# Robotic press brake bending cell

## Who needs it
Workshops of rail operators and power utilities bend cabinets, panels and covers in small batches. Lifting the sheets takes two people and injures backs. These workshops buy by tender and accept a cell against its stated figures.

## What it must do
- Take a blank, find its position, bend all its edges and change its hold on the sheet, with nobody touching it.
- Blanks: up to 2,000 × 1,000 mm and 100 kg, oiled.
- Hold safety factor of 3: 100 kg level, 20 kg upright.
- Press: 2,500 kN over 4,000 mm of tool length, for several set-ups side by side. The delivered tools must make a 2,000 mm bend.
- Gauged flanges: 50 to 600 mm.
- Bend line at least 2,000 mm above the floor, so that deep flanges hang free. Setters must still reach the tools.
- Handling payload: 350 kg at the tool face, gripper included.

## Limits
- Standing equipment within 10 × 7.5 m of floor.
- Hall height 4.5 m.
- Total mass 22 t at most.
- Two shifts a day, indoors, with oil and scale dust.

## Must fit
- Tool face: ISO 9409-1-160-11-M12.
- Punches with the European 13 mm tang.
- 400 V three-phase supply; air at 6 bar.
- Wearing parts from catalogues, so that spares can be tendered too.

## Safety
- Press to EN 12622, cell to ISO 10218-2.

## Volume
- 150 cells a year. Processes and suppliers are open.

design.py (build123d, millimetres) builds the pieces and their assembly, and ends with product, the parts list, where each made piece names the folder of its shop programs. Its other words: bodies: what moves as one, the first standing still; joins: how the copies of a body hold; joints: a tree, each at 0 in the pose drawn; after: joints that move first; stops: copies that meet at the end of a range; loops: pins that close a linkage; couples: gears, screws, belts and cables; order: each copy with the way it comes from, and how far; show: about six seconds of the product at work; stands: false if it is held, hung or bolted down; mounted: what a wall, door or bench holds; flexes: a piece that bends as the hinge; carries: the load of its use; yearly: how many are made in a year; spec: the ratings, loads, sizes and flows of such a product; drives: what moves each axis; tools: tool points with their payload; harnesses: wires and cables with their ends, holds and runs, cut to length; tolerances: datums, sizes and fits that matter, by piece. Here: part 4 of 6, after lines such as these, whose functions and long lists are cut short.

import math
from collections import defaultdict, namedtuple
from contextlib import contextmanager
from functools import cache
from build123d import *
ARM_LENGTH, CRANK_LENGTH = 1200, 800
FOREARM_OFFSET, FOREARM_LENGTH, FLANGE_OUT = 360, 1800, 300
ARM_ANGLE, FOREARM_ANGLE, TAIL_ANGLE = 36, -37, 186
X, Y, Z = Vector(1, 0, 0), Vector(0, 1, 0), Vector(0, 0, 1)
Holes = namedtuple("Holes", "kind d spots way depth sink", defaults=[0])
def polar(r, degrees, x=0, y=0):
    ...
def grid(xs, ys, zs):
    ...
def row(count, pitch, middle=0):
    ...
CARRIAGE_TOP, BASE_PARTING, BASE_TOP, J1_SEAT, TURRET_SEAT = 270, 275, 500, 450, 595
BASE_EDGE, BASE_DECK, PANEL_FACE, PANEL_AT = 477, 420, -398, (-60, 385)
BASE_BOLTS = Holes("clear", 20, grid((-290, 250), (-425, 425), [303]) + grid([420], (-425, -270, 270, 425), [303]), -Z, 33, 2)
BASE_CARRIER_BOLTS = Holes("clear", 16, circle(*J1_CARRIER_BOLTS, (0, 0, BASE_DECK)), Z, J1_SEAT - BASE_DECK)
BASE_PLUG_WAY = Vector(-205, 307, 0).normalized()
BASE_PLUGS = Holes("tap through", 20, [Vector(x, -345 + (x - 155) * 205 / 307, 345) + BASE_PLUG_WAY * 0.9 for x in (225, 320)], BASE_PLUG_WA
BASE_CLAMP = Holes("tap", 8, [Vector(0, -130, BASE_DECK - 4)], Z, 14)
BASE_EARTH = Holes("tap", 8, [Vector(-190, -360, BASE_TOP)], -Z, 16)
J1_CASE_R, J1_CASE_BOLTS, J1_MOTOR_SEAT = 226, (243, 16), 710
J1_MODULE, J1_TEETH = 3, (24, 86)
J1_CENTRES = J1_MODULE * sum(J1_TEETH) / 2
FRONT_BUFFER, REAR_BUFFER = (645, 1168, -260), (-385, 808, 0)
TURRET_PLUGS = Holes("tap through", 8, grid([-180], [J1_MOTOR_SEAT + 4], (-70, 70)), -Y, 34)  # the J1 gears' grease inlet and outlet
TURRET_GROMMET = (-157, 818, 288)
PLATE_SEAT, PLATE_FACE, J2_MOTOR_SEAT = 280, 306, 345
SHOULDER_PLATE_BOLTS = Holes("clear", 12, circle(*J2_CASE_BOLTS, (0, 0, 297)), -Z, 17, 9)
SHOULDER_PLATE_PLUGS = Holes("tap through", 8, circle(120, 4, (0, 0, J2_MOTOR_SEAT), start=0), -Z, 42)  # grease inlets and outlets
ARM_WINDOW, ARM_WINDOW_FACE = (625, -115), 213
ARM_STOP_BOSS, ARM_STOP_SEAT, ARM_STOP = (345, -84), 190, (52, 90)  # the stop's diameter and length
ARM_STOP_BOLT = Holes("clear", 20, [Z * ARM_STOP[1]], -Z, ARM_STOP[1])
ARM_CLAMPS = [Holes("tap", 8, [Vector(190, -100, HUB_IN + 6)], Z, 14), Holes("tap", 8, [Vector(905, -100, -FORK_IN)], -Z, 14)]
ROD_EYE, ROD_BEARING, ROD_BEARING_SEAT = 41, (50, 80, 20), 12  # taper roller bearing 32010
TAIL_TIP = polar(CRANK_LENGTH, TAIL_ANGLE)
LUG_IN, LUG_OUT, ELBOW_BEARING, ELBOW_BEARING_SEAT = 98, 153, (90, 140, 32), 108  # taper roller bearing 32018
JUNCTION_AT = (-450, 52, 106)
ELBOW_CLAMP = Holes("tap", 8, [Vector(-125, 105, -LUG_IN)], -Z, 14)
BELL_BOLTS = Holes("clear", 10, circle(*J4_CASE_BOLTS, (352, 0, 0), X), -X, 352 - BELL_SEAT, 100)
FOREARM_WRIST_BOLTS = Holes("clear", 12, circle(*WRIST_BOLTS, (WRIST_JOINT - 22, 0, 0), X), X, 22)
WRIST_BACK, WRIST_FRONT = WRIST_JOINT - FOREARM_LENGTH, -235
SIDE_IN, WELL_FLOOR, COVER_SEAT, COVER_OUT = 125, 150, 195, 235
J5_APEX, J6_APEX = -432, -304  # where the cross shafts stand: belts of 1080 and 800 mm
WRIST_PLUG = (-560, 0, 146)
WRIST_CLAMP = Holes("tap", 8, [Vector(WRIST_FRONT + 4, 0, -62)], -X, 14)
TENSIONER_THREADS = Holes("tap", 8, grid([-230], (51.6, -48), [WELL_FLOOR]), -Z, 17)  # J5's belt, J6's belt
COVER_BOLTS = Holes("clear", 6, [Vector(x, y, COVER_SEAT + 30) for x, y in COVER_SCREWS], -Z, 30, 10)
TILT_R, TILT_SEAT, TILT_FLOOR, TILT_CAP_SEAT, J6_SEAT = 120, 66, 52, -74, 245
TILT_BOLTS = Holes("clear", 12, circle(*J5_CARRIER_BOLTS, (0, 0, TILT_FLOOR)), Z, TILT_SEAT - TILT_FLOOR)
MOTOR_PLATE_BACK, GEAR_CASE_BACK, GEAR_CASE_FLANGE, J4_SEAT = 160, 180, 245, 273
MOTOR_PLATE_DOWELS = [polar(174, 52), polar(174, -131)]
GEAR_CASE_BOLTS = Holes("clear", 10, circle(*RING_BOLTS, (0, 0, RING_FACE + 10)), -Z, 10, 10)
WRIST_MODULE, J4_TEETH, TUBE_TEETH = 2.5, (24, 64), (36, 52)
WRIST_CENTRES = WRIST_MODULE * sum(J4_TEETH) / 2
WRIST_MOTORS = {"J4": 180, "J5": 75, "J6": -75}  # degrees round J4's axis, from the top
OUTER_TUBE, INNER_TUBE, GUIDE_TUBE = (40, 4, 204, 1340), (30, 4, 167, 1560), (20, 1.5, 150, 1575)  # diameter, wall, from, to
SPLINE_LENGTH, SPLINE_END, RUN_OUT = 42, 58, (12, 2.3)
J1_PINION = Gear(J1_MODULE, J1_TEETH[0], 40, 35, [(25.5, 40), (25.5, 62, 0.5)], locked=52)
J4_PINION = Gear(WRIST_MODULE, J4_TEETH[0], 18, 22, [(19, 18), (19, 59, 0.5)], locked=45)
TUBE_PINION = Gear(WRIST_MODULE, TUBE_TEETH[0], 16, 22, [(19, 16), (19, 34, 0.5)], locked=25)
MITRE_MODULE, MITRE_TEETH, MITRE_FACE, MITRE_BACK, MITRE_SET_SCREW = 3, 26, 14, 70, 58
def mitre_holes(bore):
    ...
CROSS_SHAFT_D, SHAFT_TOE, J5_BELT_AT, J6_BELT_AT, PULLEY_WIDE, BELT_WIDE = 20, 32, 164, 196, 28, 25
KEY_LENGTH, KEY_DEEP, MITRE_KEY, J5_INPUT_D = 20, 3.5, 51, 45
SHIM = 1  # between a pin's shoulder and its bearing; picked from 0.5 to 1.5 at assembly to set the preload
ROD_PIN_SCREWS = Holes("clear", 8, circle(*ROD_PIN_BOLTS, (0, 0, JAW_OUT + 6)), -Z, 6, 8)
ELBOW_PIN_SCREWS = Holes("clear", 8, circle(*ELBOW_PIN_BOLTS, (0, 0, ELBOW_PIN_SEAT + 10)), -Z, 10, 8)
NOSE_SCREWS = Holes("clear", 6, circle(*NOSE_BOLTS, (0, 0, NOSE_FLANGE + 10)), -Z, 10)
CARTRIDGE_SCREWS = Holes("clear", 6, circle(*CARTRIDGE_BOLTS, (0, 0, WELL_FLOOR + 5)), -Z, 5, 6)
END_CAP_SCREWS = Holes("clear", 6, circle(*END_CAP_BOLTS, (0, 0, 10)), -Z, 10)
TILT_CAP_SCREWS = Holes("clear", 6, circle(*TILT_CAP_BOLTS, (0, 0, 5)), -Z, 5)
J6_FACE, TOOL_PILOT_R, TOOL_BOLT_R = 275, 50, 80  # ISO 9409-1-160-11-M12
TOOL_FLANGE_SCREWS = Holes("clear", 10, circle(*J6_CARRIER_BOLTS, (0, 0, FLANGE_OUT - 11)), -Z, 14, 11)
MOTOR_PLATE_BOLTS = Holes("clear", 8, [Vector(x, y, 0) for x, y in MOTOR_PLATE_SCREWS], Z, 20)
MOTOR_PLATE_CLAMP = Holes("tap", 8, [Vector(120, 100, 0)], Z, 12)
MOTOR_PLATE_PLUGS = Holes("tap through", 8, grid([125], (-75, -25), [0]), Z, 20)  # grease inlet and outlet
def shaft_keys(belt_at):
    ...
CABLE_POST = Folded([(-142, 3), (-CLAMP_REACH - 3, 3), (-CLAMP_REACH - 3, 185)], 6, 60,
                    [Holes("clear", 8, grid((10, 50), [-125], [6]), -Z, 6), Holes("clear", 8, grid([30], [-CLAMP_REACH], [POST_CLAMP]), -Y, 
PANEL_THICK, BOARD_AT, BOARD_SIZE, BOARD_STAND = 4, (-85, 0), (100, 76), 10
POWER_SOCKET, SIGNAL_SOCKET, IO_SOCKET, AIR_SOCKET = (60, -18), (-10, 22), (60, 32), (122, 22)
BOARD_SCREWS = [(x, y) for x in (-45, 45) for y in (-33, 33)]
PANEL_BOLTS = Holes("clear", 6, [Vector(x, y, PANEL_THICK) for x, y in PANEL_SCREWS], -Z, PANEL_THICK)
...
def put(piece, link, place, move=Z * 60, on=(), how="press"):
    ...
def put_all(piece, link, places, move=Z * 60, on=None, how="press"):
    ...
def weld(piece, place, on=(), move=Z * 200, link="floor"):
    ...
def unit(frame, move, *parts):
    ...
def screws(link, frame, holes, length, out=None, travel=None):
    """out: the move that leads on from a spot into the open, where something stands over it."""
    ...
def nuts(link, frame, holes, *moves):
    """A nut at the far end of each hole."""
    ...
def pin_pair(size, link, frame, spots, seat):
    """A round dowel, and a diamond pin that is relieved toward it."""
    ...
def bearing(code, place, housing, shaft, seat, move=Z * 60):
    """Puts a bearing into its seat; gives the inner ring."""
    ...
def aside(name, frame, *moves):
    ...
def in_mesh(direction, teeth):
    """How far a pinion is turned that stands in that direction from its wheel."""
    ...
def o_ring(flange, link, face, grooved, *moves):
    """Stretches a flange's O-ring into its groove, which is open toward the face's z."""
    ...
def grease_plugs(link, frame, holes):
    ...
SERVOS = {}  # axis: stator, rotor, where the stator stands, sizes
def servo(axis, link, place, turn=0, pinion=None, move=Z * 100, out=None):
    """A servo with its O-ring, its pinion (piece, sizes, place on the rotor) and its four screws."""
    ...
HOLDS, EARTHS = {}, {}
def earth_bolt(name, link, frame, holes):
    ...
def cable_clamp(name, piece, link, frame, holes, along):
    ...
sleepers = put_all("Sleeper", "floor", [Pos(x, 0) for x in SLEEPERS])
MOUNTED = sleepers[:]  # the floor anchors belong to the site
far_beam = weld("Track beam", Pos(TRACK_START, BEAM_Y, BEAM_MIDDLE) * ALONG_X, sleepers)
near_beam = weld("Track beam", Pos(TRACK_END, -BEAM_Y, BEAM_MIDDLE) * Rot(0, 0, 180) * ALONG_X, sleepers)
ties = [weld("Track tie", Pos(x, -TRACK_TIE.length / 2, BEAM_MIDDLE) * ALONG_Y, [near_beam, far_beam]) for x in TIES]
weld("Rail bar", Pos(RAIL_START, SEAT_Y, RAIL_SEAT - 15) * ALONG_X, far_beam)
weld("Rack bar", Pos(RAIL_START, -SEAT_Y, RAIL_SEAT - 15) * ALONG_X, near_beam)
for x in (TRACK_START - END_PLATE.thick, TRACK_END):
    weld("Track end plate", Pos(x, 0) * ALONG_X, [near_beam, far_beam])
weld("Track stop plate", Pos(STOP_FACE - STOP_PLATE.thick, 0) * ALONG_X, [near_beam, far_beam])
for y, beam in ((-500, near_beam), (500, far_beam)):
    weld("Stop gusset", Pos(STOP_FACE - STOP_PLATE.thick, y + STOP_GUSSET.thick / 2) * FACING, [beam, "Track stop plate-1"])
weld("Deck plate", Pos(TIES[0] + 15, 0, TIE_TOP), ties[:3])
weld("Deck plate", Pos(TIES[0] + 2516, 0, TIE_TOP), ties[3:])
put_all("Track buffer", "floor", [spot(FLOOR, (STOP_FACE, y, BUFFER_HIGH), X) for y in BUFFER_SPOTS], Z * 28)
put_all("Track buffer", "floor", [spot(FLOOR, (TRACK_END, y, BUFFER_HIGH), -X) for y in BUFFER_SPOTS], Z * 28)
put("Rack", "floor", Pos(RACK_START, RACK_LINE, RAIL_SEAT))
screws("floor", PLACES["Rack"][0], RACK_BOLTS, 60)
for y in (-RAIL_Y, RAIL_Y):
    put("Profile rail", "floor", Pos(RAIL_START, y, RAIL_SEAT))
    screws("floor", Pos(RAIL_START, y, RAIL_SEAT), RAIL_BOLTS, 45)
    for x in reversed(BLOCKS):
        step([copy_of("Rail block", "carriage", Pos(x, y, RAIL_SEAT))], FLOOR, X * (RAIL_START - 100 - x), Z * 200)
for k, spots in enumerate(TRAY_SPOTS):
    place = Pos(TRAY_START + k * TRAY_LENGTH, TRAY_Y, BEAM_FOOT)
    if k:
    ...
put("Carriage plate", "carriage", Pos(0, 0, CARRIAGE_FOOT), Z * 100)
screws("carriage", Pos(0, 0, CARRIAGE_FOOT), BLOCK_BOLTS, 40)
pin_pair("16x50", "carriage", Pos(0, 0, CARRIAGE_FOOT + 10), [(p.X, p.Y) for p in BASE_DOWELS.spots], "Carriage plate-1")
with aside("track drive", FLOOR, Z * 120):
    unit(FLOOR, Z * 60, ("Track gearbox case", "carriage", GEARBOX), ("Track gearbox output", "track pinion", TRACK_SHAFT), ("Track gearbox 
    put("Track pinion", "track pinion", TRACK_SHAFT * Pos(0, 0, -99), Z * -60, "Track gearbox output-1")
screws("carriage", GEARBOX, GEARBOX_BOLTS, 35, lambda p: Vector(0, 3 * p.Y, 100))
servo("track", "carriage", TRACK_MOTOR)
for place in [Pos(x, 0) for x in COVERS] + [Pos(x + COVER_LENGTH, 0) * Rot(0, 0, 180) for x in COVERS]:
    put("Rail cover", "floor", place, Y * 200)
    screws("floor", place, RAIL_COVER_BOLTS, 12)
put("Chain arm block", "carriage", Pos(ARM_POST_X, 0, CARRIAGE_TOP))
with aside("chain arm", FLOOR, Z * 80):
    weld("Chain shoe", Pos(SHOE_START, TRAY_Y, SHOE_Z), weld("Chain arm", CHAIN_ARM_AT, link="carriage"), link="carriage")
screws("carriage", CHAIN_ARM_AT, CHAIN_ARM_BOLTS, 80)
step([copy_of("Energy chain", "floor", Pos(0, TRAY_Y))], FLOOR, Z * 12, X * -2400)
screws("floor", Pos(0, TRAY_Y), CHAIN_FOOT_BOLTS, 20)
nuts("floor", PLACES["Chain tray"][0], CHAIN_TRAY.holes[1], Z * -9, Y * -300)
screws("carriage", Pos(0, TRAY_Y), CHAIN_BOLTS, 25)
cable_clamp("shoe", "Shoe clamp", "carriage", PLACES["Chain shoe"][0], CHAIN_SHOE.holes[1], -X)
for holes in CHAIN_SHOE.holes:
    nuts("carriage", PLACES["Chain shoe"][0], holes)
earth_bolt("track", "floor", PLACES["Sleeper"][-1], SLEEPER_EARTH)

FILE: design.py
# ---------------------------------------------------------------- the arm's assembly
def shoulder_drive(axis, side, link, frame, hub):
    """Reducer, the link on its carrier, motor plate and servo, from one side of the turret."""
    at = AT_SHOULDER * side
    case, *_ = unit(at, Z * 200, ("Shoulder reducer case", "turret", at), ("Shoulder reducer carrier", link, frame * side), ("Shoulder reducer input gear", f"{axis} rotor", at))
    hub()
    screws(link, frame * side, J2_CARRIER_SCREWS, 160)
    o_ring("Shoulder reducer", "turret", at * Pos(0, 0, PLATE_SEAT), case)
    put("Shoulder plate", "turret", at)
    screws("turret", at, SHOULDER_PLATE_BOLTS, 70)
    grease_plugs("turret", at, SHOULDER_PLATE_PLUGS)
    servo(axis, "turret", at * Pos(0, 0, J2_MOTOR_SEAT) * Rot(0, 0, -90), 90)


def lower_arm_hub():
    with aside("lower arm", LOWER_ARM, Z * -6, X * 700):
        put("Lower arm", "lower arm", LOWER_ARM)
        cable_clamp("hub", "Arm clamp", "lower arm", LOWER_ARM, ARM_CLAMPS[0], X)
        cable_clamp("fork", "Fork clamp", "lower arm", LOWER_ARM, ARM_CLAMPS[1], X)


def crank_hub():
    step([copy_of("Crank", "crank", CRANK)], CRANK, Z * 6, X * 700)


def pivot_bearings(code, shim, seal, seat, frame, housing, link, pin_link):
    """A pair of taper roller bearings behind shims and lip seals; gives their inner rings."""
    rings = [bearing(code, frame * side * Pos(0, 0, seat), link, pin_link, housing) for side in SIDES]
    for side in SIDES:
        put(shim, pin_link, frame * side * Pos(0, 0, seat + BEARINGS[code][2]), Z * 20)
        put(seal, link, frame * side * Pos(0, 0, seat + BEARINGS[code][2] + SHIM), Z * 20, housing)
    return rings


def pivot_pins(piece, holes, length, frame, link, rings):
    for side, ring in zip(SIDES, rings):
        put(piece, link, frame * side, Z * 120, ring)
        screws(link, frame * side, holes, length)


def keyed(piece, link, frame, shaft, key_at, place=FLOOR, move=Z * 40):
    put("Parallel key", link, frame * Pos(0, 0, key_at), X * 8, shaft)
    return piece and put(piece, link, frame * place, move, shaft)


def shaft_mitre(link, frame, shaft):
    keyed("Mitre gear 20", link, frame, shaft, MITRE_KEY, move=Z * -50)
    for holes in mitre_holes(CROSS_SHAFT_D):
        put("Set screw M8x10", link, spot(frame, holes.spots[0], -holes.way), Z * 12)


def cartridge(name, housing, frame, shaft_piece, turn, belt_at, pulley_piece):
    """A cross shaft with its bevel gear, built into its cartridge on the bench."""
    turned_to = frame * Rot(0, 0, turn)
    with aside(name, frame, Z * 220):
        seat = put("Bearing cartridge", housing, frame)
        rings = [bearing("6004", frame * Pos(0, 0, z), housing, name, seat, Z * way) for z, way in ((MITRE_BACK, -30), (WELL_FLOOR - 1, 30))]
        shaft = put(shaft_piece, name, turned_to, Z * 140, rings)
        shaft_mitre(name, turned_to, shaft)
        if pulley_piece:
            put(f"Spacer 20x25x{belt_at - WELL_FLOOR - 11}", name, frame * Pos(0, 0, WELL_FLOOR + 11), Z * 70)
        keyed(pulley_piece, name, turned_to, shaft, shaft_keys(belt_at)[1], Pos(0, 0, belt_at))
    screws(housing, frame, CARTRIDGE_SCREWS, 16)


def tensioner(at, belt_at, length):
    place = WRIST * Pos(at.X, at.Y, belt_at) * Rot(0, 0, math.copysign(90, at.Y)) * Pos(ECCENTRIC, 0)
    put(f"Spacer 8x18x{belt_at - WELL_FLOOR}", "forearm", WRIST * Pos(at), Z * 80)
    unit(WRIST, Z * 70, ("Tensioner hub", "forearm", place), ("Tensioner roller", "forearm", place))  # the roller turns on its hub, and the belt runs
    screws("forearm", place, TENSIONER_BOLT, length)


def tube_mitre(link, apex, bore):
    place = WRIST * Pos(apex, 0) * ALONG_X * Rot(0, 0, 90) * OVER
    put(f"Mitre gear {bore}", link, place, Z * -150)
    for holes in mitre_holes(bore):
        put("Dog screw", link, spot(place, holes.spots[0] + holes.way * 2, -holes.way), Z * 16)


J4_AXIS, J6_AXIS, HALF_TOOTH = FOREARM * ALONG_X, TILT * ALONG_X, 180 / MITRE_TEETH
PANEL = Pos(PANEL_AT[0], PANEL_FACE, PANEL_AT[1]) * FACING
BOARD = PANEL * Pos(*BOARD_AT, -BOARD_STAND) * OVER
MOTOR_PLATE = J4_AXIS * Pos(0, 0, MOTOR_PLATE_BACK)
J5_SHAFT = WRIST * Rot(0, 0, -90 - FOREARM_ANGLE)
NOSE_AT = WRIST * Pos(J5_APEX, 0) * ALONG_X * OVER
GRIPPER, BAR_SEAT = J6_AXIS * Pos(0, 0, NECK_END), GRIPPER_PLATE.thick


def fit_turret():
    put("Turret", "turret", TURRET)
    put("Shaft seal 100x120x12", "turret", Pos(0, 0, 698), Z * 30, "Turret-1")
    with aside("J1 reducer", FLOOR, Z * -120):
        unit(FLOOR, Z * 60, ("J1 reducer case", "turret", FLOOR), ("J1 reducer carrier", "carriage", FLOOR), ("J1 reducer centre gear", "J1 wheel", FLOOR))
        put("J1 wheel", "J1 wheel", Pos(0, 0, 634), on="J1 reducer centre gear-1")
        o_ring("J1 reducer", "turret", Pos(0, 0, TURRET_SEAT), "J1 reducer case-1", Z * 90)
    screws("turret", FLOOR, J1_CASE_SCREWS, 60)
    grease_plugs("turret", TURRET, TURRET_PLUGS)
    with aside("base", FLOOR, Z * -300):
        put("Cable tube", "carriage", FLOOR, Z * 180, put("Base", "carriage", FLOOR))
        put_all("Screw plug 44", "carriage", [spot(FLOOR, p, -BASE_PLUG_WAY) for p in BASE_PLUGS.spots], Z * 20)
    screws("carriage", FLOOR, BASE_CARRIER_BOLTS, 60)
    cable_clamp("base", "Trunk clamp", "carriage", FLOOR, BASE_CLAMP, Y)
    servo("J1", "turret", Pos(J1_CENTRES, 0, J1_MOTOR_SEAT), in_mesh(0, J1_TEETH), ("J1 pinion", J1_PINION, Pos(0, 0, -MAIN_SERVO.reach)), Z * 900)
    POST = Pos(0, 30, J1_MOTOR_SEAT) * Rot(0, 0, -90)
    with aside("cable post", POST, Z * 600):
        put("Cable post", "turret", POST)
        cable_clamp("post", "Trunk clamp", "turret", POST, CABLE_POST.holes[1], Z)
        nuts("turret", POST, CABLE_POST.holes[1])
    screws("turret", POST, CABLE_POST.holes[0], 20)
    put_all("Arm buffer", "turret", [spot(TURRET, at, Y) for at in (FRONT_BUFFER, REAR_BUFFER)], Z * 20)
    for s in (1, -1):
        put("Grommet", "turret", spot(TURRET, (*TURRET_GROMMET[:2], s * TURRET_GROMMET[2]), Z * s), Z * 30, "Turret-1")
    shoulder_drive("J2", FLOOR, "lower arm", LOWER_ARM, lower_arm_hub)
    shoulder_drive("J3", OVER, "crank", CRANK, crank_hub)
    put("Arm stop", "lower arm", LOWER_ARM * Pos(*ARM_STOP_BOSS, -ARM_STOP_SEAT) * OVER)
    screws("lower arm", PLACES["Arm stop"][0], ARM_STOP_BOLT, 120)

def fit_linkage():
    with aside("elbow", LOWER_ARM, X * 500):
        put("Elbow housing", "elbow", ELBOW)
        for side in SIDES:
            put("End cover", "elbow", ELBOW * side * Pos(0, 0, LUG_IN), Z * 70, "Elbow housing-1")
        elbow_rings = pivot_bearings("32018", "Shim 90x110x1", "Shaft seal 110x140x12", ELBOW_BEARING_SEAT, ELBOW, "Elbow housing-1", "elbow", "lower arm")
        cable_clamp("elbow", "Arm clamp", "elbow", ELBOW, ELBOW_CLAMP, Y)
        put("Tail junction", "elbow", ELBOW * Pos(JUNCTION_AT))
        screws("elbow", ELBOW * Pos(JUNCTION_AT), JUNCTION_BOLTS, 20, lambda p: Vector(3 * p.X, 0, 60))
    pivot_pins("Elbow pin", ELBOW_PIN_SCREWS, 30, LOWER_ARM * Pos(ARM_LENGTH, 0), "lower arm", elbow_rings)
    with aside("tie rod", CRANK, X * 300):
        put("Tie rod", "tie rod", TIE_ROD)
        rod_rings = [pivot_bearings("32010", "Shim 50x62x1", "Shaft seal 62x80x7", ROD_BEARING_SEAT, TIE_ROD * Pos(x, 0), "Tie rod-1", "tie rod", link) for x, link in ((0, "crank"), (ARM_LENGTH, "elbow"))]
    pivot_pins("Rod pin", ROD_PIN_SCREWS, 25, CRANK * Pos(CRANK_LENGTH, 0), "crank", rod_rings[0])
    pivot_pins("Rod pin", ROD_PIN_SCREWS, 25, ELBOW * Pos(*TAIL_TIP), "elbow", rod_rings[1])


def fit_wrist_drives():
    with aside("J4 gearbox", J4_AXIS, Z * 150):
        put("Gear case", "elbow", J4_AXIS)
        unit(J4_AXIS, Z * 80, ("J4 reducer case", "forearm", J4_AXIS), ("J4 reducer carrier", "elbow", J4_AXIS), ("J4 reducer centre gear", "J4 wheel", J4_AXIS))
        screws("elbow", J4_AXIS, J4_CARRIER_SCREWS, 90)
        put("J4 wheel", "J4 wheel", J4_AXIS * Pos(0, 0, 227), Z * -80, "J4 reducer centre gear-1")
        ring = bearing("6010", J4_AXIS * Pos(0, 0, 226), "J4 wheel", "J5 wheel", "J4 reducer centre gear-1", Z * -80)
        put("J5 wheel", "J5 wheel", J4_AXIS * Pos(0, 0, 204), Z * -80, ring)
        with aside("motor plate", J4_AXIS, Z * -60):
            put("Wrist motor plate", "elbow", MOTOR_PLATE)
            ring = bearing("6008", MOTOR_PLATE * Pos(0, 0, 5), "elbow", "J6 wheel", "Wrist motor plate-1")
            put("J6 wheel", "J6 wheel", J4_AXIS * Pos(0, 0, 200) * OVER, Z * -40, ring)
            pin_pair("8x28", "elbow", MOTOR_PLATE * Pos(0, 0, 6), MOTOR_PLATE_DOWELS, "Wrist motor plate-1")
        screws("elbow", MOTOR_PLATE, MOTOR_PLATE_BOLTS, 35)
        grease_plugs("elbow", MOTOR_PLATE, MOTOR_PLATE_PLUGS)
    screws("elbow", J4_AXIS, GEAR_CASE_BOLTS, 30)
    cable_clamp("motor plate", "Dress clamp", "elbow", MOTOR_PLATE, MOTOR_PLATE_CLAMP, -Y)
    for axis, teeth, pinion, sockets in (("J4", J4_TEETH, ("J4 pinion", J4_PINION, Pos(0, 0, -85)), -90), ("J5", TUBE_TEETH, ("Tube pinion", TUBE_PINION, Pos(0, 0, -60)), 90),
                                         ("J6", TUBE_TEETH, ("Tube pinion", TUBE_PINION, Pos(0, 0, -24) * OVER), 90)):
        place = MOTOR_PLATE * Pos(*polar(WRIST_CENTRES, WRIST_MOTORS[axis])) * Rot(0, 0, sockets) * OVER
        servo(axis, "elbow", place, sockets - in_mesh(WRIST_MOTORS[axis], teeth), pinion, Z * 98, Vector(400, -80) if axis == "J4" else None)


def fit_wrist():
    with aside("forearm with the wrist", J4_AXIS, Z * 250):
        put("Wrist body", "forearm", WRIST)
        ring = bearing("6006", WRIST * Pos(-253, 0) * ALONG_X, "forearm", "inner tube", "Wrist body-1")
        with aside("inner drive tube", J4_AXIS, Z * -450):
            put("Inner drive tube", "inner tube", J4_AXIS * Pos(0, 0, INNER_TUBE[2] + SPLINE_END), on=ring, how="glue")
            put("Inner spline end", "inner tube", J4_AXIS * Pos(0, 0, INNER_TUBE[2]), Z * -30, "Inner drive tube-1", "weld")
            put("Bush 20x22x20", "inner tube", J4_AXIS * Pos(0, 0, INNER_TUBE[2]), Z * -30, "Inner spline end-1", "glue")
            tube_mitre("inner tube", J6_APEX, INNER_TUBE[0])
        with aside("outer drive tube", J4_AXIS, Z * -1200):
            ring = bearing("6008", NOSE_AT * Pos(0, 0, MITRE_BACK), "forearm", "outer tube", put("Bearing carrier", "forearm", NOSE_AT), Z * -30)
            put("Outer drive tube", "outer tube", J4_AXIS * Pos(0, 0, OUTER_TUBE[2] + SPLINE_END), Z * -240, ring, "glue")
            put("Outer spline end", "outer tube", J4_AXIS * Pos(0, 0, OUTER_TUBE[2]), Z * -30, "Outer drive tube-1", "weld")
            put("Bush 30x32x25", "outer tube", J4_AXIS * Pos(0, 0, OUTER_TUBE[3] - 25), Z * 30, "Outer drive tube-1", "glue")
            tube_mitre("outer tube", J5_APEX, OUTER_TUBE[0])
        screws("forearm", NOSE_AT, NOSE_SCREWS, 20)
        with aside("guide tube", J4_AXIS, Z * 1450):
            put("Guide tube", "forearm", J4_AXIS * Pos(0, 0, GUIDE_TUBE[2]), Z * -30, put("Wrist end cap", "forearm", WRIST * Pos(WRIST_FRONT, 0) * ALONG_X), "glue")
        screws("forearm", WRIST * Pos(WRIST_FRONT, 0) * ALONG_X, END_CAP_SCREWS, 20)
        cable_clamp("wrist", "Wrist clamp", "forearm", WRIST, WRIST_CLAMP, -Z)
        cartridge("J5 cross shaft", "forearm", WRIST * Pos(J5_APEX, 0), "Short cross shaft", HALF_TOOTH, J5_BELT_AT, "Small pulley")
        cartridge("J6 cross shaft", "forearm", WRIST * Pos(J6_APEX, 0), "Long cross shaft", HALF_TOOTH, J6_BELT_AT, "Small pulley")
        unit(WRIST, Z * -120, ("J5 reducer case", "forearm", WRIST), ("J5 reducer carrier", "tilt", TILT), ("J5 reducer input gear", "J5 input", WRIST))
        screws("forearm", WRIST, J5_CASE_SCREWS, 45)
        rings = [bearing("6004", WRIST * Pos(0, 0, MITRE_BACK), "tilt", "J6 through shaft", "J5 reducer carrier-1", Z * -30),
                 bearing("6904", WRIST * Pos(0, 0, 183), "J5 input", "J6 through shaft", "J5 reducer input gear-1")]
        put("J5 belt", "forearm", WRIST * Pos(0, 0, J5_BELT_AT + 2.5), Z * 70)
        put("Large pulley", "J5 input", WRIST * Pos(0, 0, J5_BELT_AT + PULLEY_WIDE + 2) * OVER, Z * -40, "J5 reducer input gear-1")
        put("Tilt housing", "tilt", TILT, Z * -100)
        screws("tilt", TILT, TILT_BOLTS, 35)
        with aside("J6 through shaft", WRIST, Z * -320):
            shaft = put("Long cross shaft", "J6 through shaft", J5_SHAFT, on=rings)
            shaft_mitre("J6 through shaft", J5_SHAFT, shaft)
        put("Spacer 20x25x6", "J6 through shaft", WRIST * Pos(0, 0, 192), Z * 40)
        put("J6 belt", "forearm", WRIST * Pos(0, 0, J6_BELT_AT + 2.5), Z * 40)
        keyed("Small pulley", "J6 through shaft", J5_SHAFT, shaft, shaft_keys(J6_BELT_AT)[1], Pos(0, 0, J6_BELT_AT + PULLEY_WIDE + 2) * OVER, Z * -40)
        for sizes in zip(TENSIONER_THREADS.spots, (J5_BELT_AT, J6_BELT_AT), (50, 80)):
            tensioner(*sizes)
        cartridge("J6 input", "tilt", J6_AXIS * Rot(0, 0, 90), "Short cross shaft", HALF_TOOTH, J5_BELT_AT, None)
        with aside("J6 reducer", J6_AXIS, Z * 100):
            unit(J6_AXIS, Z * 100, ("J6 reducer case", "tilt", J6_AXIS), ("J6 reducer carrier", "flange", J6_AXIS), ("J6 reducer input gear", "J6 input", J6_AXIS * Rot(0, 0, 90 + HALF_TOOTH)))
            o_ring("J6 reducer", "tilt", J6_AXIS * Pos(0, 0, J6_SEAT) * OVER, "J6 reducer case-1", Z * 80)
        screws("tilt", J6_AXIS, J6_CASE_SCREWS, 30)
        put("Tool flange", "flange", J6_AXIS)
        screws("flange", J6_AXIS, TOOL_FLANGE_SCREWS, 30)
        put("Tilt cap", "tilt", TILT * Pos(0, 0, TILT_CAP_SEAT) * OVER)
        screws("tilt", TILT * Pos(0, 0, TILT_CAP_SEAT) * OVER, TILT_CAP_SCREWS, 16)
        put("Side cover", "forearm", WRIST)
        screws("forearm", WRIST, COVER_BOLTS, 40)
        put("Screw plug 68", "forearm", WRIST * Pos(WRIST_PLUG))
        put("Forearm", "forearm", FOREARM, X * -1000)
        screws("forearm", FOREARM, FOREARM_WRIST_BOLTS, 45)
    screws("forearm", FOREARM, BELL_BOLTS, 45, lambda p: Vector(0, p.Y, p.Z))
    put("Window cover", "lower arm", LOWER_ARM * Pos(*ARM_WINDOW, ARM_WINDOW_FACE))
    screws("lower arm", PLACES["Window cover"][0], WINDOW_BOLTS, 16)


def fit_connector_panel():
    with aside("connector panel", PANEL, Z * 60):
        put("Connector panel", "carriage", PANEL)
        put("Power socket", "carriage", PANEL * Pos(*POWER_SOCKET, PANEL_THICK))
        screws("carriage", PLACES["Power socket"][0], POWER_SOCKET_BOLTS, 10)
        for piece, at, d in (("Signal socket", SIGNAL_SOCKET, 20), ("Tool socket", IO_SOCKET, 16), ("Air bulkhead", AIR_SOCKET, 16)):
            put(piece, "carriage", PANEL * Pos(*at, PANEL_THICK))
            put(f"Socket nut M{d}", "carriage", PANEL * Pos(*at) * OVER, Z * 20)
        put_all("Standoff", "carriage", [BOARD * Pos(x, y, -BOARD_STAND) for x, y in BOARD_SCREWS], Z * 10)
        put("Encoder board", "carriage", BOARD)
        screws("carriage", BOARD, BOARD_BOLTS._replace(d=3), 6)
    screws("carriage", PANEL, PANEL_BOLTS, 16)
    earth_bolt("base", "carriage", FLOOR, BASE_EARTH)


def fit_gripper():
    put("Diamond pin 12x24", "flange", J6_AXIS * Pos(TOOL_BOLT_R, 0, FLANGE_OUT - 13), on="Tool flange-1")
    put("Dowel 10x80", "tilt", J6_AXIS * Pos(-TORQUE_PIN_R, 0, 252), on="J6 reducer case-1")
    unit(J6_AXIS, Z * 60, ("Rotary union stator", "tilt", J6_AXIS), ("Rotary union rotor", "flange", J6_AXIS))
    JOINS.append(["Rotary union stator-1", "Dowel 10x80-1", "press"])  # it slides onto this pin, which only keeps it from turning
    put("Gripper neck", "flange", J6_AXIS)
    screws("flange", J6_AXIS, NECK_SCREWS, 80)
    with aside("gripper plate", GRIPPER, Z * 80):
        put("Gripper plate", "flange", GRIPPER)
        put_all("Vacuum ejector", "flange", [GRIPPER * Pos(0, y) * OVER for y in EJECTORS])
        for place in PLACES["Vacuum ejector"]:
            screws("flange", place, EJECTOR_BOLTS, 16)
        put_all("Gripper long bar", "flange", [GRIPPER * Pos(-LONG_BAR.length / 2, y, BAR_SEAT + BAR / 2) * ALONG_X for y in LONG_BARS])
        screws("flange", GRIPPER, GRIPPER_BAR_BOLTS, 65)
        nuts("flange", GRIPPER, GRIPPER_BAR_BOLTS._replace(depth=BAR_SEAT + BAR))
    screws("flange", GRIPPER, GRIPPER_NECK_BOLTS, 30)
    for k, x in enumerate(CROSS_BARS):
        with aside(f"cup bar {k + 1}", GRIPPER, Z * 80):
            put("Gripper cross bar", "flange", GRIPPER * Pos(x, -CROSS_BAR.length / 2, BAR_SEAT + 1.5 * BAR) * ALONG_Y, Y * 60)
            put_all("Suction cup", "flange", [J6_AXIS * Pos(x, y, CUP_SEAT) for y in CUPS], Z * 80)
            put_all("Nut M16", "flange", [J6_AXIS * Pos(x, y, CUP_SEAT - BAR) * OVER for y in CUPS], Z * 40)
    crossings = Holes("clear", 8, grid(CROSS_BARS, LONG_BARS, [BAR_SEAT]), Z, 2 * BAR)
    screws("flange", GRIPPER, crossings, 90, lambda p: Y * 2 * p.Y, 104)
    nuts("flange", GRIPPER, crossings)


with aside("arm", FLOOR, Z * 300):
    fit_turret()
    fit_linkage()
    fit_wrist_drives()
    fit_wrist()
    fit_connector_panel()
    fit_gripper()
screws("carriage", FLOOR, BASE_BOLTS, 65, lambda p: Vector(0.3 * max(p.X, 0), p.Y, 200))

# ---------------------------------------------------------------- the press's assembly
PRESS = Pos(*PRESS_AT)
HANDS = {"Right": 1, "Left": -1}
DIES = {"Long die": (2025, -503), "Short die": (1300, 1161)}
frames = []


def upended(s, foot, high):
    """Where a piece of the right side stands, or, turned over, of the left."""
    return PRESS * Pos(0, 0, foot + high * (1 - s) / 2) * Rot(0, 90 - 90 * s, 0)


for hand, s in HANDS.items():
    plinth = PRESS * Pos(s * PLINTH_X, 0)
    sole = weld("Plinth plate", plinth)
    web = weld("Plinth web", plinth * Pos(-PLINTH_WEB.thick / 2, 0) * ALONG_X, sole)
    walls = [weld("Plinth end", plinth * Pos(0, y) * FACING, [sole, web], Y * way) for y, way in ((-30, -100), (1845, 100))]
    walls += [weld("Plinth rib", plinth * Pos(0, y) * Rot(0, 0, 90 - 90 * t) * FACING, [sole, web], Z * 1100) for y in PLINTH_RIBS for t in (1, -1)]
    top = weld("Plinth plate", plinth * Pos(0, 0, PLINTH_TOP - PLINTH_PLATE.thick), [web, *walls])
    frames.append(weld(f"{hand} side frame", PRESS * Pos(s * CYLINDER_X - FRAME_THICK / 2, 0) * ALONG_X, top))
    weld("Frame heel", PLACES[f"{hand} side frame"][0], [top, frames[-1]])
    flange = weld("Cylinder flange", PRESS * Pos(s * CYLINDER_X - FLANGE_WIDE / 2, 0) * ALONG_X, frames[-1], Y * -300)
    weld("Guide bracket", upended(s, GUIDE_AT - GUIDE_BRACKET.thick / 2, GUIDE_BRACKET.thick), frames[-1], Y * -400)
    for z in STAY_LEVELS:
        weld("Hood stay", PRESS * Plane((s * HOOD_OUT, STAY_Y, HOOD_FOOT + z), x_dir=Y, z_dir=X * -s).location, flange, X * s * 100)
    MOUNTED.append(sole)
weld("Press tie", PRESS * Pos(-FRAME_IN, 900, 1350) * ALONG_X, frames, Y * 1200)
weld("Oil tank", PRESS * Pos(-FRAME_IN, *TANK_AT) * ALONG_X, frames, Z * 700)
weld("Press bed", PRESS * Pos(-PRESS_BED.length / 2, 0, BED_TOP - PRESS_BED.high / 2) * ALONG_X, frames, Y * -200)
for (line, holes), piece, on in zip(LINE_CLAMPS.items(), ["Hose clamp"] * 2 + ["Line clamp"] * 2, ["Oil tank"] * 3 + ["Press tie"]):
    for k, at in enumerate(holes.spots, 1):
        cable_clamp(f"{line} {k}", piece, "floor", PLACES[on][0], holes._replace(spots=[at]), -Z)
put("Pump unit", "floor", PRESS * Pos(PUMP_X, TANK_AT[0], TANK_AT[1] + OIL_TANK.high / 2), Z * 400)
screws("floor", PLACES["Pump unit"][0], PUMP_BOLTS, 45)
for piece, holes in (("Tank breather", TANK_BREATHER), ("Screw plug 44", TANK_DRAIN)):
    put(piece, "floor", spot(PLACES["Oil tank"][0], holes.spots[0], -holes.way), Z * 20)
for p in TANK_OUTLETS.spots:
    put("Tank valve", "floor", PLACES["Oil tank"][0] * Plane(p, x_dir=Z, z_dir=-X).location, on="Oil tank-1", how="weld")
put("Press cabinet", "floor", PRESS, X * 200)
screws("floor", PRESS, CABINET_BOLTS, 30)
earth_bolt("press", "floor", PLACES["Right side frame"][0], FRAME_EARTH)
for s in HANDS.values():
    place = PRESS * Pos(s * FRAME_IN, (1 - s) * sum(GAUGE_SPOTS) / 2) * Rot(0, 0, 90 - 90 * s)
    step([copy_of("Gauge unit", "floor", place), copy_of("Gauge slider", "gauge", PRESS * Pos(s * (FRAME_IN - 70), GAUGE_Y, GAUGE_FOOT + 60))], FLOOR, X * -s * 500, Y * 2000)
    screws("floor", place, GAUGE_UNIT_BOLTS, 40, lambda p: Y * s * 2000, 500)
for s, flange in zip(HANDS.values(), PLACES["Cylinder flange"]):
    place = PRESS * Pos(s * CYLINDER_X, 0)
    unit(FLOOR, Y * -400, ("Cylinder barrel", "floor", place), ("Cylinder rod", "ram", place))
    screws("floor", flange, CYLINDER_BOLTS, 160, lambda p: Z * 8 * (p.Z - FLANGE_WIDE / 2))
GAUGE = PRESS * Pos(-GAUGE_LENGTH / 2, GAUGE_Y, GAUGE_FOOT + 170) * ALONG_X
with aside("back gauge", FLOOR, Y * -900):
    put("Gauge beam", "gauge", GAUGE)
    for x in FINGERS:
        put("Gauge stop", "gauge", GAUGE * Pos(0, GAUGE_BEAM.high / 2, (GAUGE_LENGTH - GAUGE_STOP.thick) / 2 + x), Y * 60)
        screws("gauge", PLACES["Gauge stop"][-1], FINGER_BOLTS, 80)
        put("Gauge tip", "gauge", spot(PLACES["Gauge stop"][-1], GAUGE_TIP_THREAD.spots[0], -GAUGE_TIP_THREAD.way), Z * 30)
screws("gauge", GAUGE, GAUGE_BEAM.holes[0], 120, lambda p: X * -900)
for x in BED_STRAPS:
    put("Bed strap", "floor", PRESS * Pos(x, -PRESS_BED.wide / 2) * FACING)
    screws("floor", PLACES["Bed strap"][-1], BED_STRAP.holes[0], 35)
unit(PRESS, Y * -200, ("Crowning table", "floor", PRESS), ("Crowning drive", "floor", PRESS))
screws("floor", PRESS, TABLE_BOLTS, 45)
for piece, (_, x) in DIES.items():
    put(piece, "floor", PRESS * Pos(x, 0), on="Crowning table-1", how="clamp")
with aside("ram", FLOOR, Y * -400):
    put("Ram beam", "ram", PRESS * Pos(-BED_LENGTH / 2, 0, RAM_FOOT + RAM_HIGH / 2) * ALONG_X)
    weld("Ram web", PRESS * Pos(0, RAM_WEB.thick / 2) * FACING, "Ram beam-1", link="ram")
    for s in HANDS.values():
        weld("Ram pad", PRESS * Rot(0, 0, 90 - 90 * s) * Pos(CYLINDER_X, RAM_PAD.thick / 2) * FACING, ["Ram beam-1", "Ram web-1"], X * s * 600, "ram")
        rail = PRESS * Pos(s * GUIDE_X, RAM_BEAM.wide / 2, GUIDE_FOOT) * STANDING
        put("Ram rail", "ram", rail)
        screws("ram", rail, rail_bolts(*RAM_RAIL), 45)
        put("Ram block", "floor", rail * Pos(GUIDE_AT - GUIDE_FOOT, 0), X * -250)
for rod, bracket in zip(PLACES["Cylinder rod"], PLACES["Guide bracket"]):
    screws("ram", rod, ROD_FOOT_BOLTS, 55)
    screws("floor", bracket, GUIDE_BOLTS, 55)
clamps = put_all("Punch clamp", "ram", [PRESS * Pos(x, 0) for x in CLAMPS], Y * -100)
screws("ram", PRESS, CLAMP_BOLT._replace(spots=[CLAMP_BOLT.spots[0] + X * x for x in CLAMPS]), 40)
for piece, (length, spots) in reversed(PUNCHES.items()):
    for x in spots:
        put(piece, "ram", PRESS * Pos(x, 0), Z * -40, [clamp for clamp, at in zip(clamps, CLAMPS) if abs(at - x) < length / 2], "clamp")
for turn in (0, 180):
    put("Laser guard", "ram", PRESS * Rot(0, 0, turn), X * 60)
    screws("ram", PLACES["Laser guard"][-1], LASER_BOLTS, 25, lambda p: Y * (200 if turn else -200))
with aside("hoods", FLOOR, Y * -700):
    put("Fascia", "floor", PRESS * Pos(-FASCIA.length / 2, 0))
    for s in HANDS.values():
        weld("Fascia end", PRESS * Pos((s * (FASCIA.length - FASCIA_END.thick) - FASCIA_END.thick) / 2, 0) * ALONG_X, "Fascia-1", X * s * 60)
    for hand, s in HANDS.items():
        with aside(f"{hand.lower()} hood", FLOOR, X * s * 100):
            hood = weld("Cylinder hood", upended(s, HOOD_FOOT, HOOD_HIGH) * STANDING)
            weld("Hood lid", upended(s, PRESS_TOP, HOOD_LID.thick), hood)
            weld("Rod guard", PRESS * Pos(s * CYLINDER_X - ROD_GUARD.length / 2, 0), hood, Z * -60)
        screws("floor", PLACES["Cylinder hood"][-1], FASCIA_BOLTS, 10, lambda p: Z * 600)
for (hand, s), hood in zip(HANDS.items(), PLACES["Cylinder hood"]):
    screws("floor", hood, HOOD_BOLTS, 16)
    with aside(f"{hand.lower()} guard", FLOOR, X * s * 600):
        guard = put(f"{hand} side guard", "floor", upended(s, GUARD_FOOT, GUARD_HIGH) * STANDING)
        for z, way in ((GUARD_FOOT, -60), (GUARD_FOOT + GUARD_HIGH - GUARD_SHELF.thick, 60)):
            weld("Guard shelf", upended(s, z, GUARD_SHELF.thick), guard, Z * way)
        put("Smoked window" if s > 0 else "Guard window", "floor", PRESS * Pos(s * (GUARD_OUT - 3) - 2, 0) * ALONG_X, Z * -s * 60, guard, "glue")  # elastic glazing tape
    screws("floor", PLACES[f"{hand} side guard"][0], GUARD_BOLTS, 16)
put("Work light", "floor", PRESS, Y * -200, "Fascia-1", "magnet")
PENDANT = PRESS * Pos(FRAME_OUT, *PENDANT_AT)
unit(FLOOR, X * 60, *((piece, "floor", PENDANT) for piece in ("Pendant arm", "Panel case", "Touch screen")))
JOINS += [["Panel case-1", "Pendant arm-1", "press"], ["Touch screen-1", "Panel case-1", "glue"]]  # the case hangs in a swivel coupling on the tube
screws("floor", PENDANT, PENDANT_BOLTS, 30)
CONTROLLER = Pos(5260, 3680)
MOUNTED.append(put("Robot controller", "floor", CONTROLLER))  # it stands free on the floor

# ---------------------------------------------------------------- the stations' assembly
TABLE = Pos(*TABLE_AT)
TABLE_PLANE = TABLE * Pos(0, 0, TABLE_HIGH) * Rot(*TABLE_TILT, 0)
feet = put_all("Table foot", "floor", [TABLE * Pos(x, y) for x, y in LEG_SPOTS])
MOUNTED += feet
legs = [weld(f"Table leg {'ABCDEF'[k]}", TABLE * Pos(x, y, TABLE_FOOT.thick), feet[k]) for k, (x, y) in enumerate(LEG_SPOTS)]
for k, (x, y) in enumerate(LEG_SPOTS):
    if k % 3 < 2:
        weld("Table side rail", TABLE * Pos(x, y + 25, 100) * ALONG_Y, legs[k:k + 2], Z * 900)
    if k < 3:
        weld("Table cross rail", TABLE * Pos(x + 25, y, 100) * ALONG_X, legs[k::3], Z * 900)
rails = [weld("Table top rail", TABLE_PLANE * Pos(s * TABLE_HALF, -TABLE_TOP_RAIL.length / 2, 20) * ALONG_Y, on) for s, on in ((-1, legs[:3]), (1, legs[3:]))]
for y in row(7, 428):
    put("Table top tie", "floor", TABLE_PLANE * Pos(-TABLE_TOP_TIE.length / 2, y, 20) * ALONG_X, Y * 60, rails, "weld")
weld("Table sheet", TABLE_PLANE * Pos(0, 0, 40), rails)
weld("Long fence", TABLE_PLANE * Pos(-535, -LONG_FENCE.length / 2, 58) * ALONG_Y, "Table sheet-1")
weld("Short fence", TABLE_PLANE * Pos(-SHORT_FENCE.length / 2, 1300, 58) * ALONG_X, "Table sheet-1")
put_all("Ball unit", "floor", [PLACES["Table sheet"][0] * Pos(p) for p in BALL_STUDS.spots])
nuts("floor", PLACES["Table sheet"][0], BALL_STUDS)

REGRIP = Pos(*REGRIP_AT)
feet = put_all("Post foot", "floor", [REGRIP * Pos(0, y) for y in REGRIP_POSTS])
MOUNTED += feet
posts = [weld("Regrip post", REGRIP * Pos(0, y, POST_FOOT.thick), foot) for y, foot in zip(REGRIP_POSTS, feet)]
weld("Regrip beam", REGRIP * Pos(0, -REGRIP_BEAM.length / 2, REGRIP_BEAM_AT + 30) * ALONG_Y, posts)

for k, y in enumerate(REGRIP_POSTS):
    weld("Foot gusset", REGRIP * Pos(0, y + 4) * FACING, [feet[k], posts[k]], X * 200)
    arm = weld("Regrip arm", REGRIP * Pos(50 - REGRIP_ARM.length, y, REGRIP_BEAM_AT + 80) * ALONG_X, "Regrip beam-1")
    weld("Head gusset", REGRIP * Pos(0, y + 4) * FACING, [arm, posts[k]], Z * -200)
    if k % 2 == 0:
        weld("Regrip tie", REGRIP * Pos(0, y + 50, 150) * ALONG_Y, posts[k:k + 2], X * -200)
for k, place in enumerate(PLACES["Regrip arm"], 1):
    put_all("Rivet nut", "floor", [spot(place, p, Y) for p in REGRIP_ARM.holes[0].spots], Z * 20, f"Regrip arm-{k}", "crimp")
put_all("Rest pad", "floor", PLACES["Rivet nut"], Z * 20)

STEPS = Pos(*STEPS_AT)
STEP_SIDES, rails = row(2, STEP_WIDE - STEP_TUBE, STEP_WIDE / 2), [(), ()]
for k in range(STEP_COUNT):
    level, high = STEPS * Pos(0, k * STEP_RUN, k * STEP_RISE), STEP_RISE - STEP_TUBE / 2
    posts = [[weld("Step post", level * Pos(x, y), under) for y in (25, STEPS_BACK - k * STEP_RUN - 20)] for x, under in zip(STEP_SIDES, rails)]
    rails = [weld(f"Step rail {'ABCD'[k]}", level * Pos(x, 5, high) * ALONG_Y, pair) for x, pair in zip(STEP_SIDES, posts)]
    for y in (130, 255):
        weld("Step bearer", level * Pos(STEP_TUBE, y, high) * ALONG_X, rails)
    weld("Step tread", level, rails, Y * -320)
    if k == 0:
        MOUNTED += sum(posts, [])  # the steps stand free on the floor


# Rails, all from the controller cabinet, whose stop button cuts the drives and drops the brakes:
#   400 V: seven servo drives, 18 A to each main motor (track, J1, J2, J3) and 8 A to each wrist motor (J4, J5, J6), by the chain and the power socket;
#   24 V: one brake output of 1 A for each motor, in its power plug; 1 A to the gripper's two valves and vacuum switches, by the tool socket;
#   24 V: 0.2 A by the signal socket to the encoder board, which gives each encoder 0.15 A at 5 V, and whose 3.6 V cell keeps the turn counts;
#   air at 6 bar to the two ejectors. The press cabinet feeds the pump (400 V, 35 A), the cylinders' valves, the back gauge and the panel.
# Each cabinet has its isolator and fuses. The robot's base, the track and the press frame each have an earth bolt with a lead of 10 mm2.
ARM_AXES = ("J1", "J2", "J3", "J4", "J5", "J6")
MOTOR_PINS = (("U", "black"), ("V", "brown"), ("W", "grey"), ("PE", "green-yellow"), ("BRK+", "red"), ("BRK-", "blue"))
TOOL_PINS = (("+24V", "brown", 1), ("0V", "blue", 1), ("VALVE1", "white", 0.2), ("VALVE2", "green", 0.2), ("VACUUM1", "yellow", 0.02), ("VACUUM2", "grey", 0.02))
EARTH_WIRE = "10 mm2 flex green-yellow"
SIGNAL_NETS = ("+24V_IN", "GND", *(f"{axis}_{line}" for axis in ARM_AXES for line in "AB"))


def end(on, by, frame, at, out, **more):
    return {"on": on, "by": by, "at": point(frame, at), "out": heading(frame, out), **more}


def led(frame, *points):
    return [point(frame, p) for p in points]


def motor_ends(axis, **more):
    stator, _, place, sizes = SERVOS[axis]
    plugs = ("M23 6" if sizes == MAIN_SERVO else "M17 6", "M12 8")
    return {f"{axis}_{use}": end(stator, plug, place, mouth, out, fitted_in_place=True, keyed=f"sleeve marked {axis}", **more)
            for use, plug, (mouth, out, _) in zip(("power", "encoder"), plugs, SERVO_SOCKETS[sizes])}


def motor_amps(axis, pin):
    return (8 if axis in WRIST_MOTORS else 18) if pin < 3 else 0 if pin == 3 else 1


def motor_wires(k, axis):
    sizes = [1.5 if axis in WRIST_MOTORS else 4] * 4 + [0.5] * 2
    return [[f"{axis}_{net}", f"power.{6 * k + pin + 1}", f"{axis}_power.{pin + 1}", f"{sizes[pin]} mm2 PTFE flex 600 V {colour}", motor_amps(axis, pin)] for pin, (net, colour) in enumerate(MOTOR_PINS)]


def cable(kind, start, finish, pins=(), **more):
    cores = {"cores": [[net, str(k), str(k), colour, amps] for k, (net, colour, amps) in enumerate(pins, 1)]} if pins else {}
    return {"kind": kind, "from": start, "to": finish, **cores, **more}


def encoder_pins(axis):
    return ("+5V", "red", 0.15), ("GND", "black", 0.15), (f"{axis}_A", "blue", 0.02), ("VBAT", "orange", 0.001), ("GND", "grey", 0.001), (f"{axis}_B", "white", 0.02)


def encoder_cable(axis):
    return cable("6x0.14 screened robot cable", f"{axis}_board", f"{axis}_encoder", encoder_pins(axis))


def tool_lines(start, finish):
    return [cable("6x0.25 robot cable", f"{start}_io", f"{finish}_io", TOOL_PINS), cable("PU hose 8x6", f"{start}_air", f"{finish}_air", d=8)]


def single(name, kind, a, b, *way, **more):
    return {"name": name, "ends": {"a": a, "b": b}, "holds": held(*(at for at in way if isinstance(at, str))), "runs": [["a", *way, "b"]], "cables": [cable(kind, "a", "b", **more)]}


def sleeved(*via, cover="braid"):
    return {"via": list(via), "cover": cover}


def held(*names):
    return {name: HOLDS[name] for name in names}


def breakout(frame, at, along):
    return {"at": point(frame, at), "along": heading(frame, along)}


def board_plug(k):
    """Where plug k of the encoder board stands: 0 is the inlet."""
    return (14, 29) if k == 0 else (row(3, 24)[(k - 1) % 3], -9 - 19 * ((k - 1) // 3))


def shoulder_runs(axis, s):
    x, y, _ = TURRET_GROMMET
    return [sleeved("turret", 520, *led(TURRET, (-50, 1010, s * 30), (-130, 920, s * 100), (x, y + 5, s * 200)), f"{axis} grommet",
                    450, *led(TURRET, (x + 10, y + 25, s * 390)), f"{axis} fork", cover="light grey sleeve"),
            sleeved(f"{axis} fork", 330, *led(TURRET, (30, 1280, s * 550)), f"{axis}_power", cover="light grey sleeve"), [f"{axis} fork", 395, *led(TURRET, (40, 1285, s * 605)), f"{axis}_encoder"]]


def dress_ends(name, on, frame, at, out, across):
    return {f"{name}_io": end(on, "lead", frame, Vector(at) + across * 4.5, out), f"{name}_air": end(on, "fitting", frame, Vector(at) - across * 4.5, out)}


def cup_hose(k, x, y):
    side, outlet = math.copysign(1, y), CROSS_BARS.index(x) * 2 + ((abs(y) > CUPS[2]) == (x <= 0))
    port, covered = Vector(row(6, 16)[outlet], side * (EJECTORS[1] + 15), NECK_END - 32), abs(x) + abs(y) < 200
    cup = end(f"Suction cup-{k}", "fitting", J6_AXIS, *(((17, y, CUP_SEAT + 95), X) if covered else ((x, y, CUP_SEAT - 70), -Z)), after="@cup bar 3")
    points = [(20, side * 215, 450), (50, side * 215, 560), (70, side * 130, 630)] if covered else [(0.2 * x + port.X, side * 180, 405), (0.9 * x, (3 * y + side * 180) / 4, 395)]
    ejector = end(f"Vacuum ejector-{1 + (side > 0)}", "fitting", J6_AXIS, port, Y * side)
    return single(f"Cup hose {k}", "PU hose 6x4", ejector, cup, 425 if covered else 400 if x else 230, *led(J6_AXIS, *points), d=6) | {"after": ejector["on"]}


def press_line(name, kind, d, source, load, *way, **more):
    """A hose, or a unit's own lead with its plug."""
    plug, tail = ("fitting", "fitting") if "hose" in kind else ("M40 4" if d > 15 else "M23 12" if d > 8 else "M12 4", "lead")
    ends = end(source[0], plug, PRESS, *source[1:], fitted_in_place=True, keyed=f"sleeve marked {name}"), end(load[0], tail, PRESS, *load[1:])
    return single(name, kind, *ends, *(point(PRESS, at) if isinstance(at, tuple) else at for at in way), d=d, **more)


def gland(y, z):
    """A socket in the press cabinet's back, behind a window of the frame."""
    return "Press cabinet-1", (FRAME_OUT, y, z), -X


def earth_lead(name, source, out, *way):
    return {"name": f"{name.capitalize()} earth", "ends": {"a": source, "b": EARTHS[name] | {"out": list(out)}}, "runs": [["a", *way, "b"]], "wires": [["PE", "a.1", "b.1", EARTH_WIRE]]}


def press_side(k, s):
    """What leads to the cylinder, the gauge axis and the laser guard of one side; the left side's lines cross in clamps."""
    cylinder, across = f"Cylinder barrel-{k}", lambda line: (f"{line} 1", LINE_PITCH + 3, f"{line} 2", LINE_PITCH + 3, f"{line} 3")
    block_port = lambda z: (cylinder, (s * (CYLINDER_X - 135), 20, CYLINDER_TOP + z), Y)
    pump_port = lambda t: ("Pump unit-1", (PUMP_X - 310 + 50 * t, TANK_AT[0] - 80, 3680), -Y) if s > 0 else ("Pump unit-1", (PUMP_X - 420, TANK_AT[0] - 40 * t, 3680), -X)
    return [*(press_line(f"{use} hose {k}", "hydraulic hose DN19", 28, pump_port(t), block_port(55 - 25 * t), *([near] if s > 0 else [335, *across(use), far]))
              for use, t, near, far in (("Pressure", 1, 980, 920), ("Return", -1, 1020, 1030))),
            press_line(f"Prefill hose {k}", "suction hose DN50", 62, (f"Tank valve-{k}", (s * PREFILL_X, TANK_AT[0] - 200 - TANK_VALVE, PREFILL_AT), -Y),
                       (cylinder, (s * (CYLINDER_X - CYLINDER_HALF), 105, CYLINDER_TOP - 90), X * -s), 830),
            press_line(f"Valve cable {k}", "screened valve and scale cable", 10, gland(1100 - 50 * s, 2940), block_port(125),
                       *([1835, (1640, 1000, 3500), (1590, 700, 3880)] if s > 0 else [1525, (1200, 1100, 3400), *across("Valve"), 1145]), amps=3),
            press_line(f"Gauge cable {k}", "screened hybrid servo cable", 11, gland(1110 + 50 * s, 1700 + 40 * s),
                       (f"Gauge unit-{k}", (s * (FRAME_IN - 80), 905, GAUGE_FOOT - 40), Y), *([375] if s > 0 else [1225, *across("Gauge"), 815, (-1545, 1120, 1800)]), amps=4),
            press_line(f"Laser cable {k}", "flexible sensor cable", 6, (cylinder, (s * (CYLINDER_X + 145), -80, CYLINDER_FOOT), -Z), (f"Laser guard-{k}", (s * 2090, 0, 2820), Z),
                       700, (s * 1980, -90, 3080), amps=0.5) | {"after": f"Laser guard-{k}"}]


HOLDS["fascia"] = {"by": "glue", "on": "Fascia-1", **breakout(PRESS, (LIGHT_LEAD[0], FASCIA_FRONT + 4, 3780), -Z)}
HOLDS |= {f"{axis} grommet": {"by": f"Grommet-{k}", **breakout(place, (0, 0, -6), Z)} for k, (axis, place) in enumerate(zip(("J2", "J3"), PLACES["Grommet"]), 1)}
UNION_PORTS = [Vector(0, s, -1).normalized() for s in (1, -1)]
SOCKET_FRONT, SOCKET_BACK = PANEL_THICK + 18, PANEL_THICK - 16
HARNESSES = [
    {"name": "Chain",
     "ends": {"cabinet": {"by": "open", "at": [CHAIN_FIXED + 500, TRAY_Y, CHAIN_LOW - 15], "out": [-1, 0, 0]},  # it goes on to the controller by the floor duct
              "power": end("Power socket-1", "heavy-duty 42", PANEL, (*POWER_SOCKET, PANEL_THICK + 28), Z, row=[1, 0, 0], amps=25),
              "signal": end("Signal socket-1", "M23 17", PANEL, (*SIGNAL_SOCKET, SOCKET_FRONT), Z), "io": end("Tool socket-1", "M12 8", PANEL, (*IO_SOCKET, SOCKET_FRONT), Z),
              "air": end("Air bulkhead-1", "fitting", PANEL, (*AIR_SOCKET, SOCKET_FRONT), Z), **motor_ends("track", exit=[0, 0, 1]), "earth": EARTHS["base"] | {"out": [0, -1, 0]}},
     "holds": {**held("tray", "shoe"), "panel": breakout(FLOOR, (-260, -850, 440), X), "motor": breakout(FLOOR, (-640, TRAY_Y, 465), X)},
     "runs": [sleeved("cabinet", 450, "tray"), {"via": ["tray", 3905, "shoe"], "chain": True, "in": "Energy chain-1"}, ["shoe", 91, "motor"], sleeved("motor", 395, "panel"),
              *(["panel", length, [x - 60, -770, 425], [x, -640, z], name] for name, length, x, z in (("power", 520, 0, 375), ("signal", 460, -70, 407), ("io", 540, 0, 425), ("air", 630, 62, 407))),
              ["panel", 565, [-170, -790, 450], [-180, -580, 505], "earth"],
              ["motor", 820, [-520, -810, 520], [-600, -690, 600], [-880, -610, 590], "track_power"],
              ["motor", 930, [-500, -810, 540], [-600, -670, 630], [-930, -560, 620], "track_encoder"]],
     "wires": [["PE", "cabinet.1", "earth.1", EARTH_WIRE]],
     "cables": [cable("hybrid motor chain cable", "cabinet", "power", d=24, amps=18), cable("encoder chain cable", "cabinet", "signal", d=9, amps=1),
                cable("sensor chain cable", "cabinet", "io", d=6, amps=1), cable("PU hose 8x6", "cabinet", "air", d=8),
                cable("servo motor chain cable", "cabinet", "track_power", d=13, amps=18), cable("encoder chain cable", "cabinet", "track_encoder", d=6, amps=0.15)]},
    {"name": "Arm", "after": "@forearm with the wrist",
     "ends": {"power": end("Power socket-1", "lead", PANEL, (*POWER_SOCKET, SOCKET_BACK), -Z, row=[1, 0, 0], pitch=1.5),
              "base_io": end("Tool socket-1", "lead", PANEL, (*IO_SOCKET, SOCKET_BACK), -Z), "base_air": end("Air bulkhead-1", "fitting", PANEL, (*AIR_SOCKET, SOCKET_BACK), -Z),
              **{f"{axis}_board": {"board": "Encoder board-1", "ref": f"J{k + 2}", "keyed": f"sleeve marked {axis}"} for k, axis in enumerate(ARM_AXES)},
              **motor_ends("J1", exit=[-1, 0, 0]), **{name: plug for axis in ARM_AXES[1:] for name, plug in motor_ends(axis).items()},
              **dress_ends("tail", "Tail junction-1", ELBOW, JUNCTION_AT, -Z, Y)},
     "holds": {**held("base", "post", "hub", "fork", "elbow", "J2 grommet", "J3 grommet"), "panel": breakout(FLOOR, (-5, -190, 335), Y), "board": breakout(FLOOR, (-100, -275, 360), (X + Y).normalized()),
               "turret": breakout(FLOOR, (0, 0, 925), Z), "motors": breakout(ELBOW, (-125, 150, -14), Y),
               "J2 fork": breakout(TURRET, (-60, 1100, 520), Y), "J3 fork": breakout(TURRET, (-60, 1100, -520), Y)},
     "runs": [sleeved("power", 205, "panel"), ["base_io", 225, "panel"], ["base_air", 235, "panel"], ["board", 135, "panel"],
              *([f"{axis}_board", 140 - 10 * (k % 3), "board"] for k, axis in enumerate(ARM_AXES)), ["panel", 61, "base"],
              sleeved("base", 715, [0, -35, 365], [0, 0, 460], [0, 0, 700], "post"), ["post", 50, "turret"],
              sleeved("turret", 460, [-20, -30, 1030], [-30, -120, 1000], [40, -165, 935], "J1_power"), ["turret", 355, [0, -30, 1040], [30, -100, 1020], "J1_encoder"],
              *shoulder_runs("J2", 1), *shoulder_runs("J3", -1),
              sleeved("turret", 750, [30, 0, 1080], [130, 8, 1260], [330, 16, 1290], "hub"),
              sleeved("hub", 745, *led(LOWER_ARM, (300, -115, -5), (550, -130, 0), (800, -100, -5)), "fork"),
              sleeved("fork", 565, *led(ELBOW, (60, -130, -12), (30, -20, -12), (-100, 10, -14)), "elbow"), ["elbow", 45, "motors"],
              *(run for axis, length, z in (("J4", 245, 0), ("J5", 270, 75), ("J6", 255, -75)) for via in [("motors", length, *led(ELBOW, (-105, 270, z)))]
                for run in (sleeved(*via, f"{axis}_power"), [*via, f"{axis}_encoder"])),
              *(["motors", 515, *led(ELBOW, (-150, 205, -14), (-195, 150, -14), (-280, 110, -14), (-410, 60, 0)), f"tail_{use}"] for use in ("io", "air"))],
     "wires": [wire for k, axis in enumerate(ARM_AXES) for wire in motor_wires(k, axis)],
     "cables": [*map(encoder_cable, ARM_AXES), *tool_lines("base", "tail")]},
    {"name": "Signal socket", "after": "Encoder board-1",
     "ends": {"socket": end("Signal socket-1", "lead", PANEL, (*SIGNAL_SOCKET, SOCKET_BACK), -Z, pitch=1), "board": {"board": "Encoder board-1", "ref": "J1"}},
     "runs": [sleeved("socket", 140, *led(PANEL, (-45, 0, -65)), "board", cover="twisted")],
     "wires": [[net, f"socket.{k}", f"board.{k}", f"AWG24 {('red', 'black')[k - 1] if k < 3 else ('white', 'blue')[k % 2]}", 0.2 if k < 3 else 0.02] for k, net in enumerate(SIGNAL_NETS, 1)]},
    {"name": "Dress pack",
     "ends": {"tail": end("Tail junction-1", "lead", ELBOW * Pos(JUNCTION_AT), JUNCTION_GLAND, JUNCTION_OUT),
              **{f"union_{use}": end("Rotary union stator-1", by, TILT, X * 320 + way * 132, way) for use, by, way in zip(("io", "air"), ("lead", "fitting"), UNION_PORTS)}},
     "holds": held("motor plate", "wrist"),
     "runs": [sleeved("tail", 1700, *led(ELBOW, *((x, y, 250) for x, y in ((-293, -224), (-174, -397), (-34, -418), (85, -287), (123, -111), (111, 123), (115, 380)))), "motor plate", cover="conduit 29"),
              ["motor plate", 1960, *led(FOREARM, (95, 110, 45), (30, 75, 5), (-15, 35, 0), (40, 2, 0), (150, 0, 0), (900, 0, 0), (1575, 0, 0), (1605, 0, -15)), "wrist"],
              sleeved("wrist", 930, *led(WRIST, (-170, 30, -190), (10, 140, -220), (220, 10, -240)), "union_io", cover="conduit 23"),
              sleeved("wrist", 945, *led(WRIST, (-200, -60, -220), (-190, -280, -320), (-20, -420, -260)), "union_air", cover="conduit 23")],
     "cables": [cable("6x0.25 robot cable", "tail", "union_io", TOOL_PINS), cable("PU hose 8x6", "tail", "union_air", d=8)]},
    *(single(f"Ejector {k} {use}", kind, end("Rotary union rotor-1", by, J6_AXIS, way * 98 + Z * 346, way), end(f"Vacuum ejector-{k}", by, J6_AXIS, (t * 54, y, NECK_END - 36), X * t),
             215, *led(J6_AXIS, (t * 150, 0.7 * y, 385)), d=d, **more)
      for k, y in enumerate(EJECTORS, 1) for use, kind, by, t, d, more in (("air", "PU hose 6x4", "fitting", 1, 6, {}), ("cable", "sensor cable", "lead", -1, 4.5, {"amps": 0.3}))
      for way in [Vector(t * 3, y / abs(y)).normalized()]),
    *(cup_hose(k, p.X, p.Y) for k, p in enumerate(grid(CROSS_BARS, CUPS, [0]), 1)),
    press_line("Pump cable", "motor cable", 20, gland(1070, 2860), ("Pump unit-1", (PUMP_X + 140, TANK_AT[0] + 70, 3815), Y), 1255, (1450, 1050, 3200), (1390, 1000, 3700), amps=35),
    press_line("Panel cable", "screened control cable", 9, gland(1205, 2880), ("Pendant arm-1", (FRAME_OUT, *PENDANT_AT), -X), 750, (1560, 1280, 3100), (1650, *PENDANT_AT), amps=3),
    press_line("Crowning cable", "motor cable", 12, ("Press cabinet-1", (2030, 1020, 1560), -Z), ("Crowning drive-1", (BED_LENGTH / 2 + 140, -30, BED_TOP - 300), -Z),
               1350, (2060, 800, 1330), (2130, 200, 1360), amps=1.2),
    press_line("Light cable", "sensor cable", 5, ("Cylinder barrel-1", (CYLINDER_X - 160, -10, CYLINDER_TOP + 120), -X), ("Work light-1", LIGHT_LEAD, Z),
               530, (1300, -10, 3880), "fascia", 296, amps=1.7),
    press_line("Cell link", "screened bus and stop circuit cable", 12, ("Press cabinet-1", (2030, 1300, 1560), -Z),
               ("Robot controller-1", tuple(point(PRESS.inverse() * CONTROLLER, -460, 450, 150)), -X), 2035, (2060, 1300, 900), (2250, 1200, 130), amps=1),
    earth_lead("press", end("Press cabinet-1", "lead", PRESS, *gland(1200, 1660)[1:]), -Y, 190),
    earth_lead("track", {"by": "open", "at": [SLEEPERS[-1] + 60, 830, 10], "out": [-1, 0, 0]}, Y, 190),  # from the floor duct
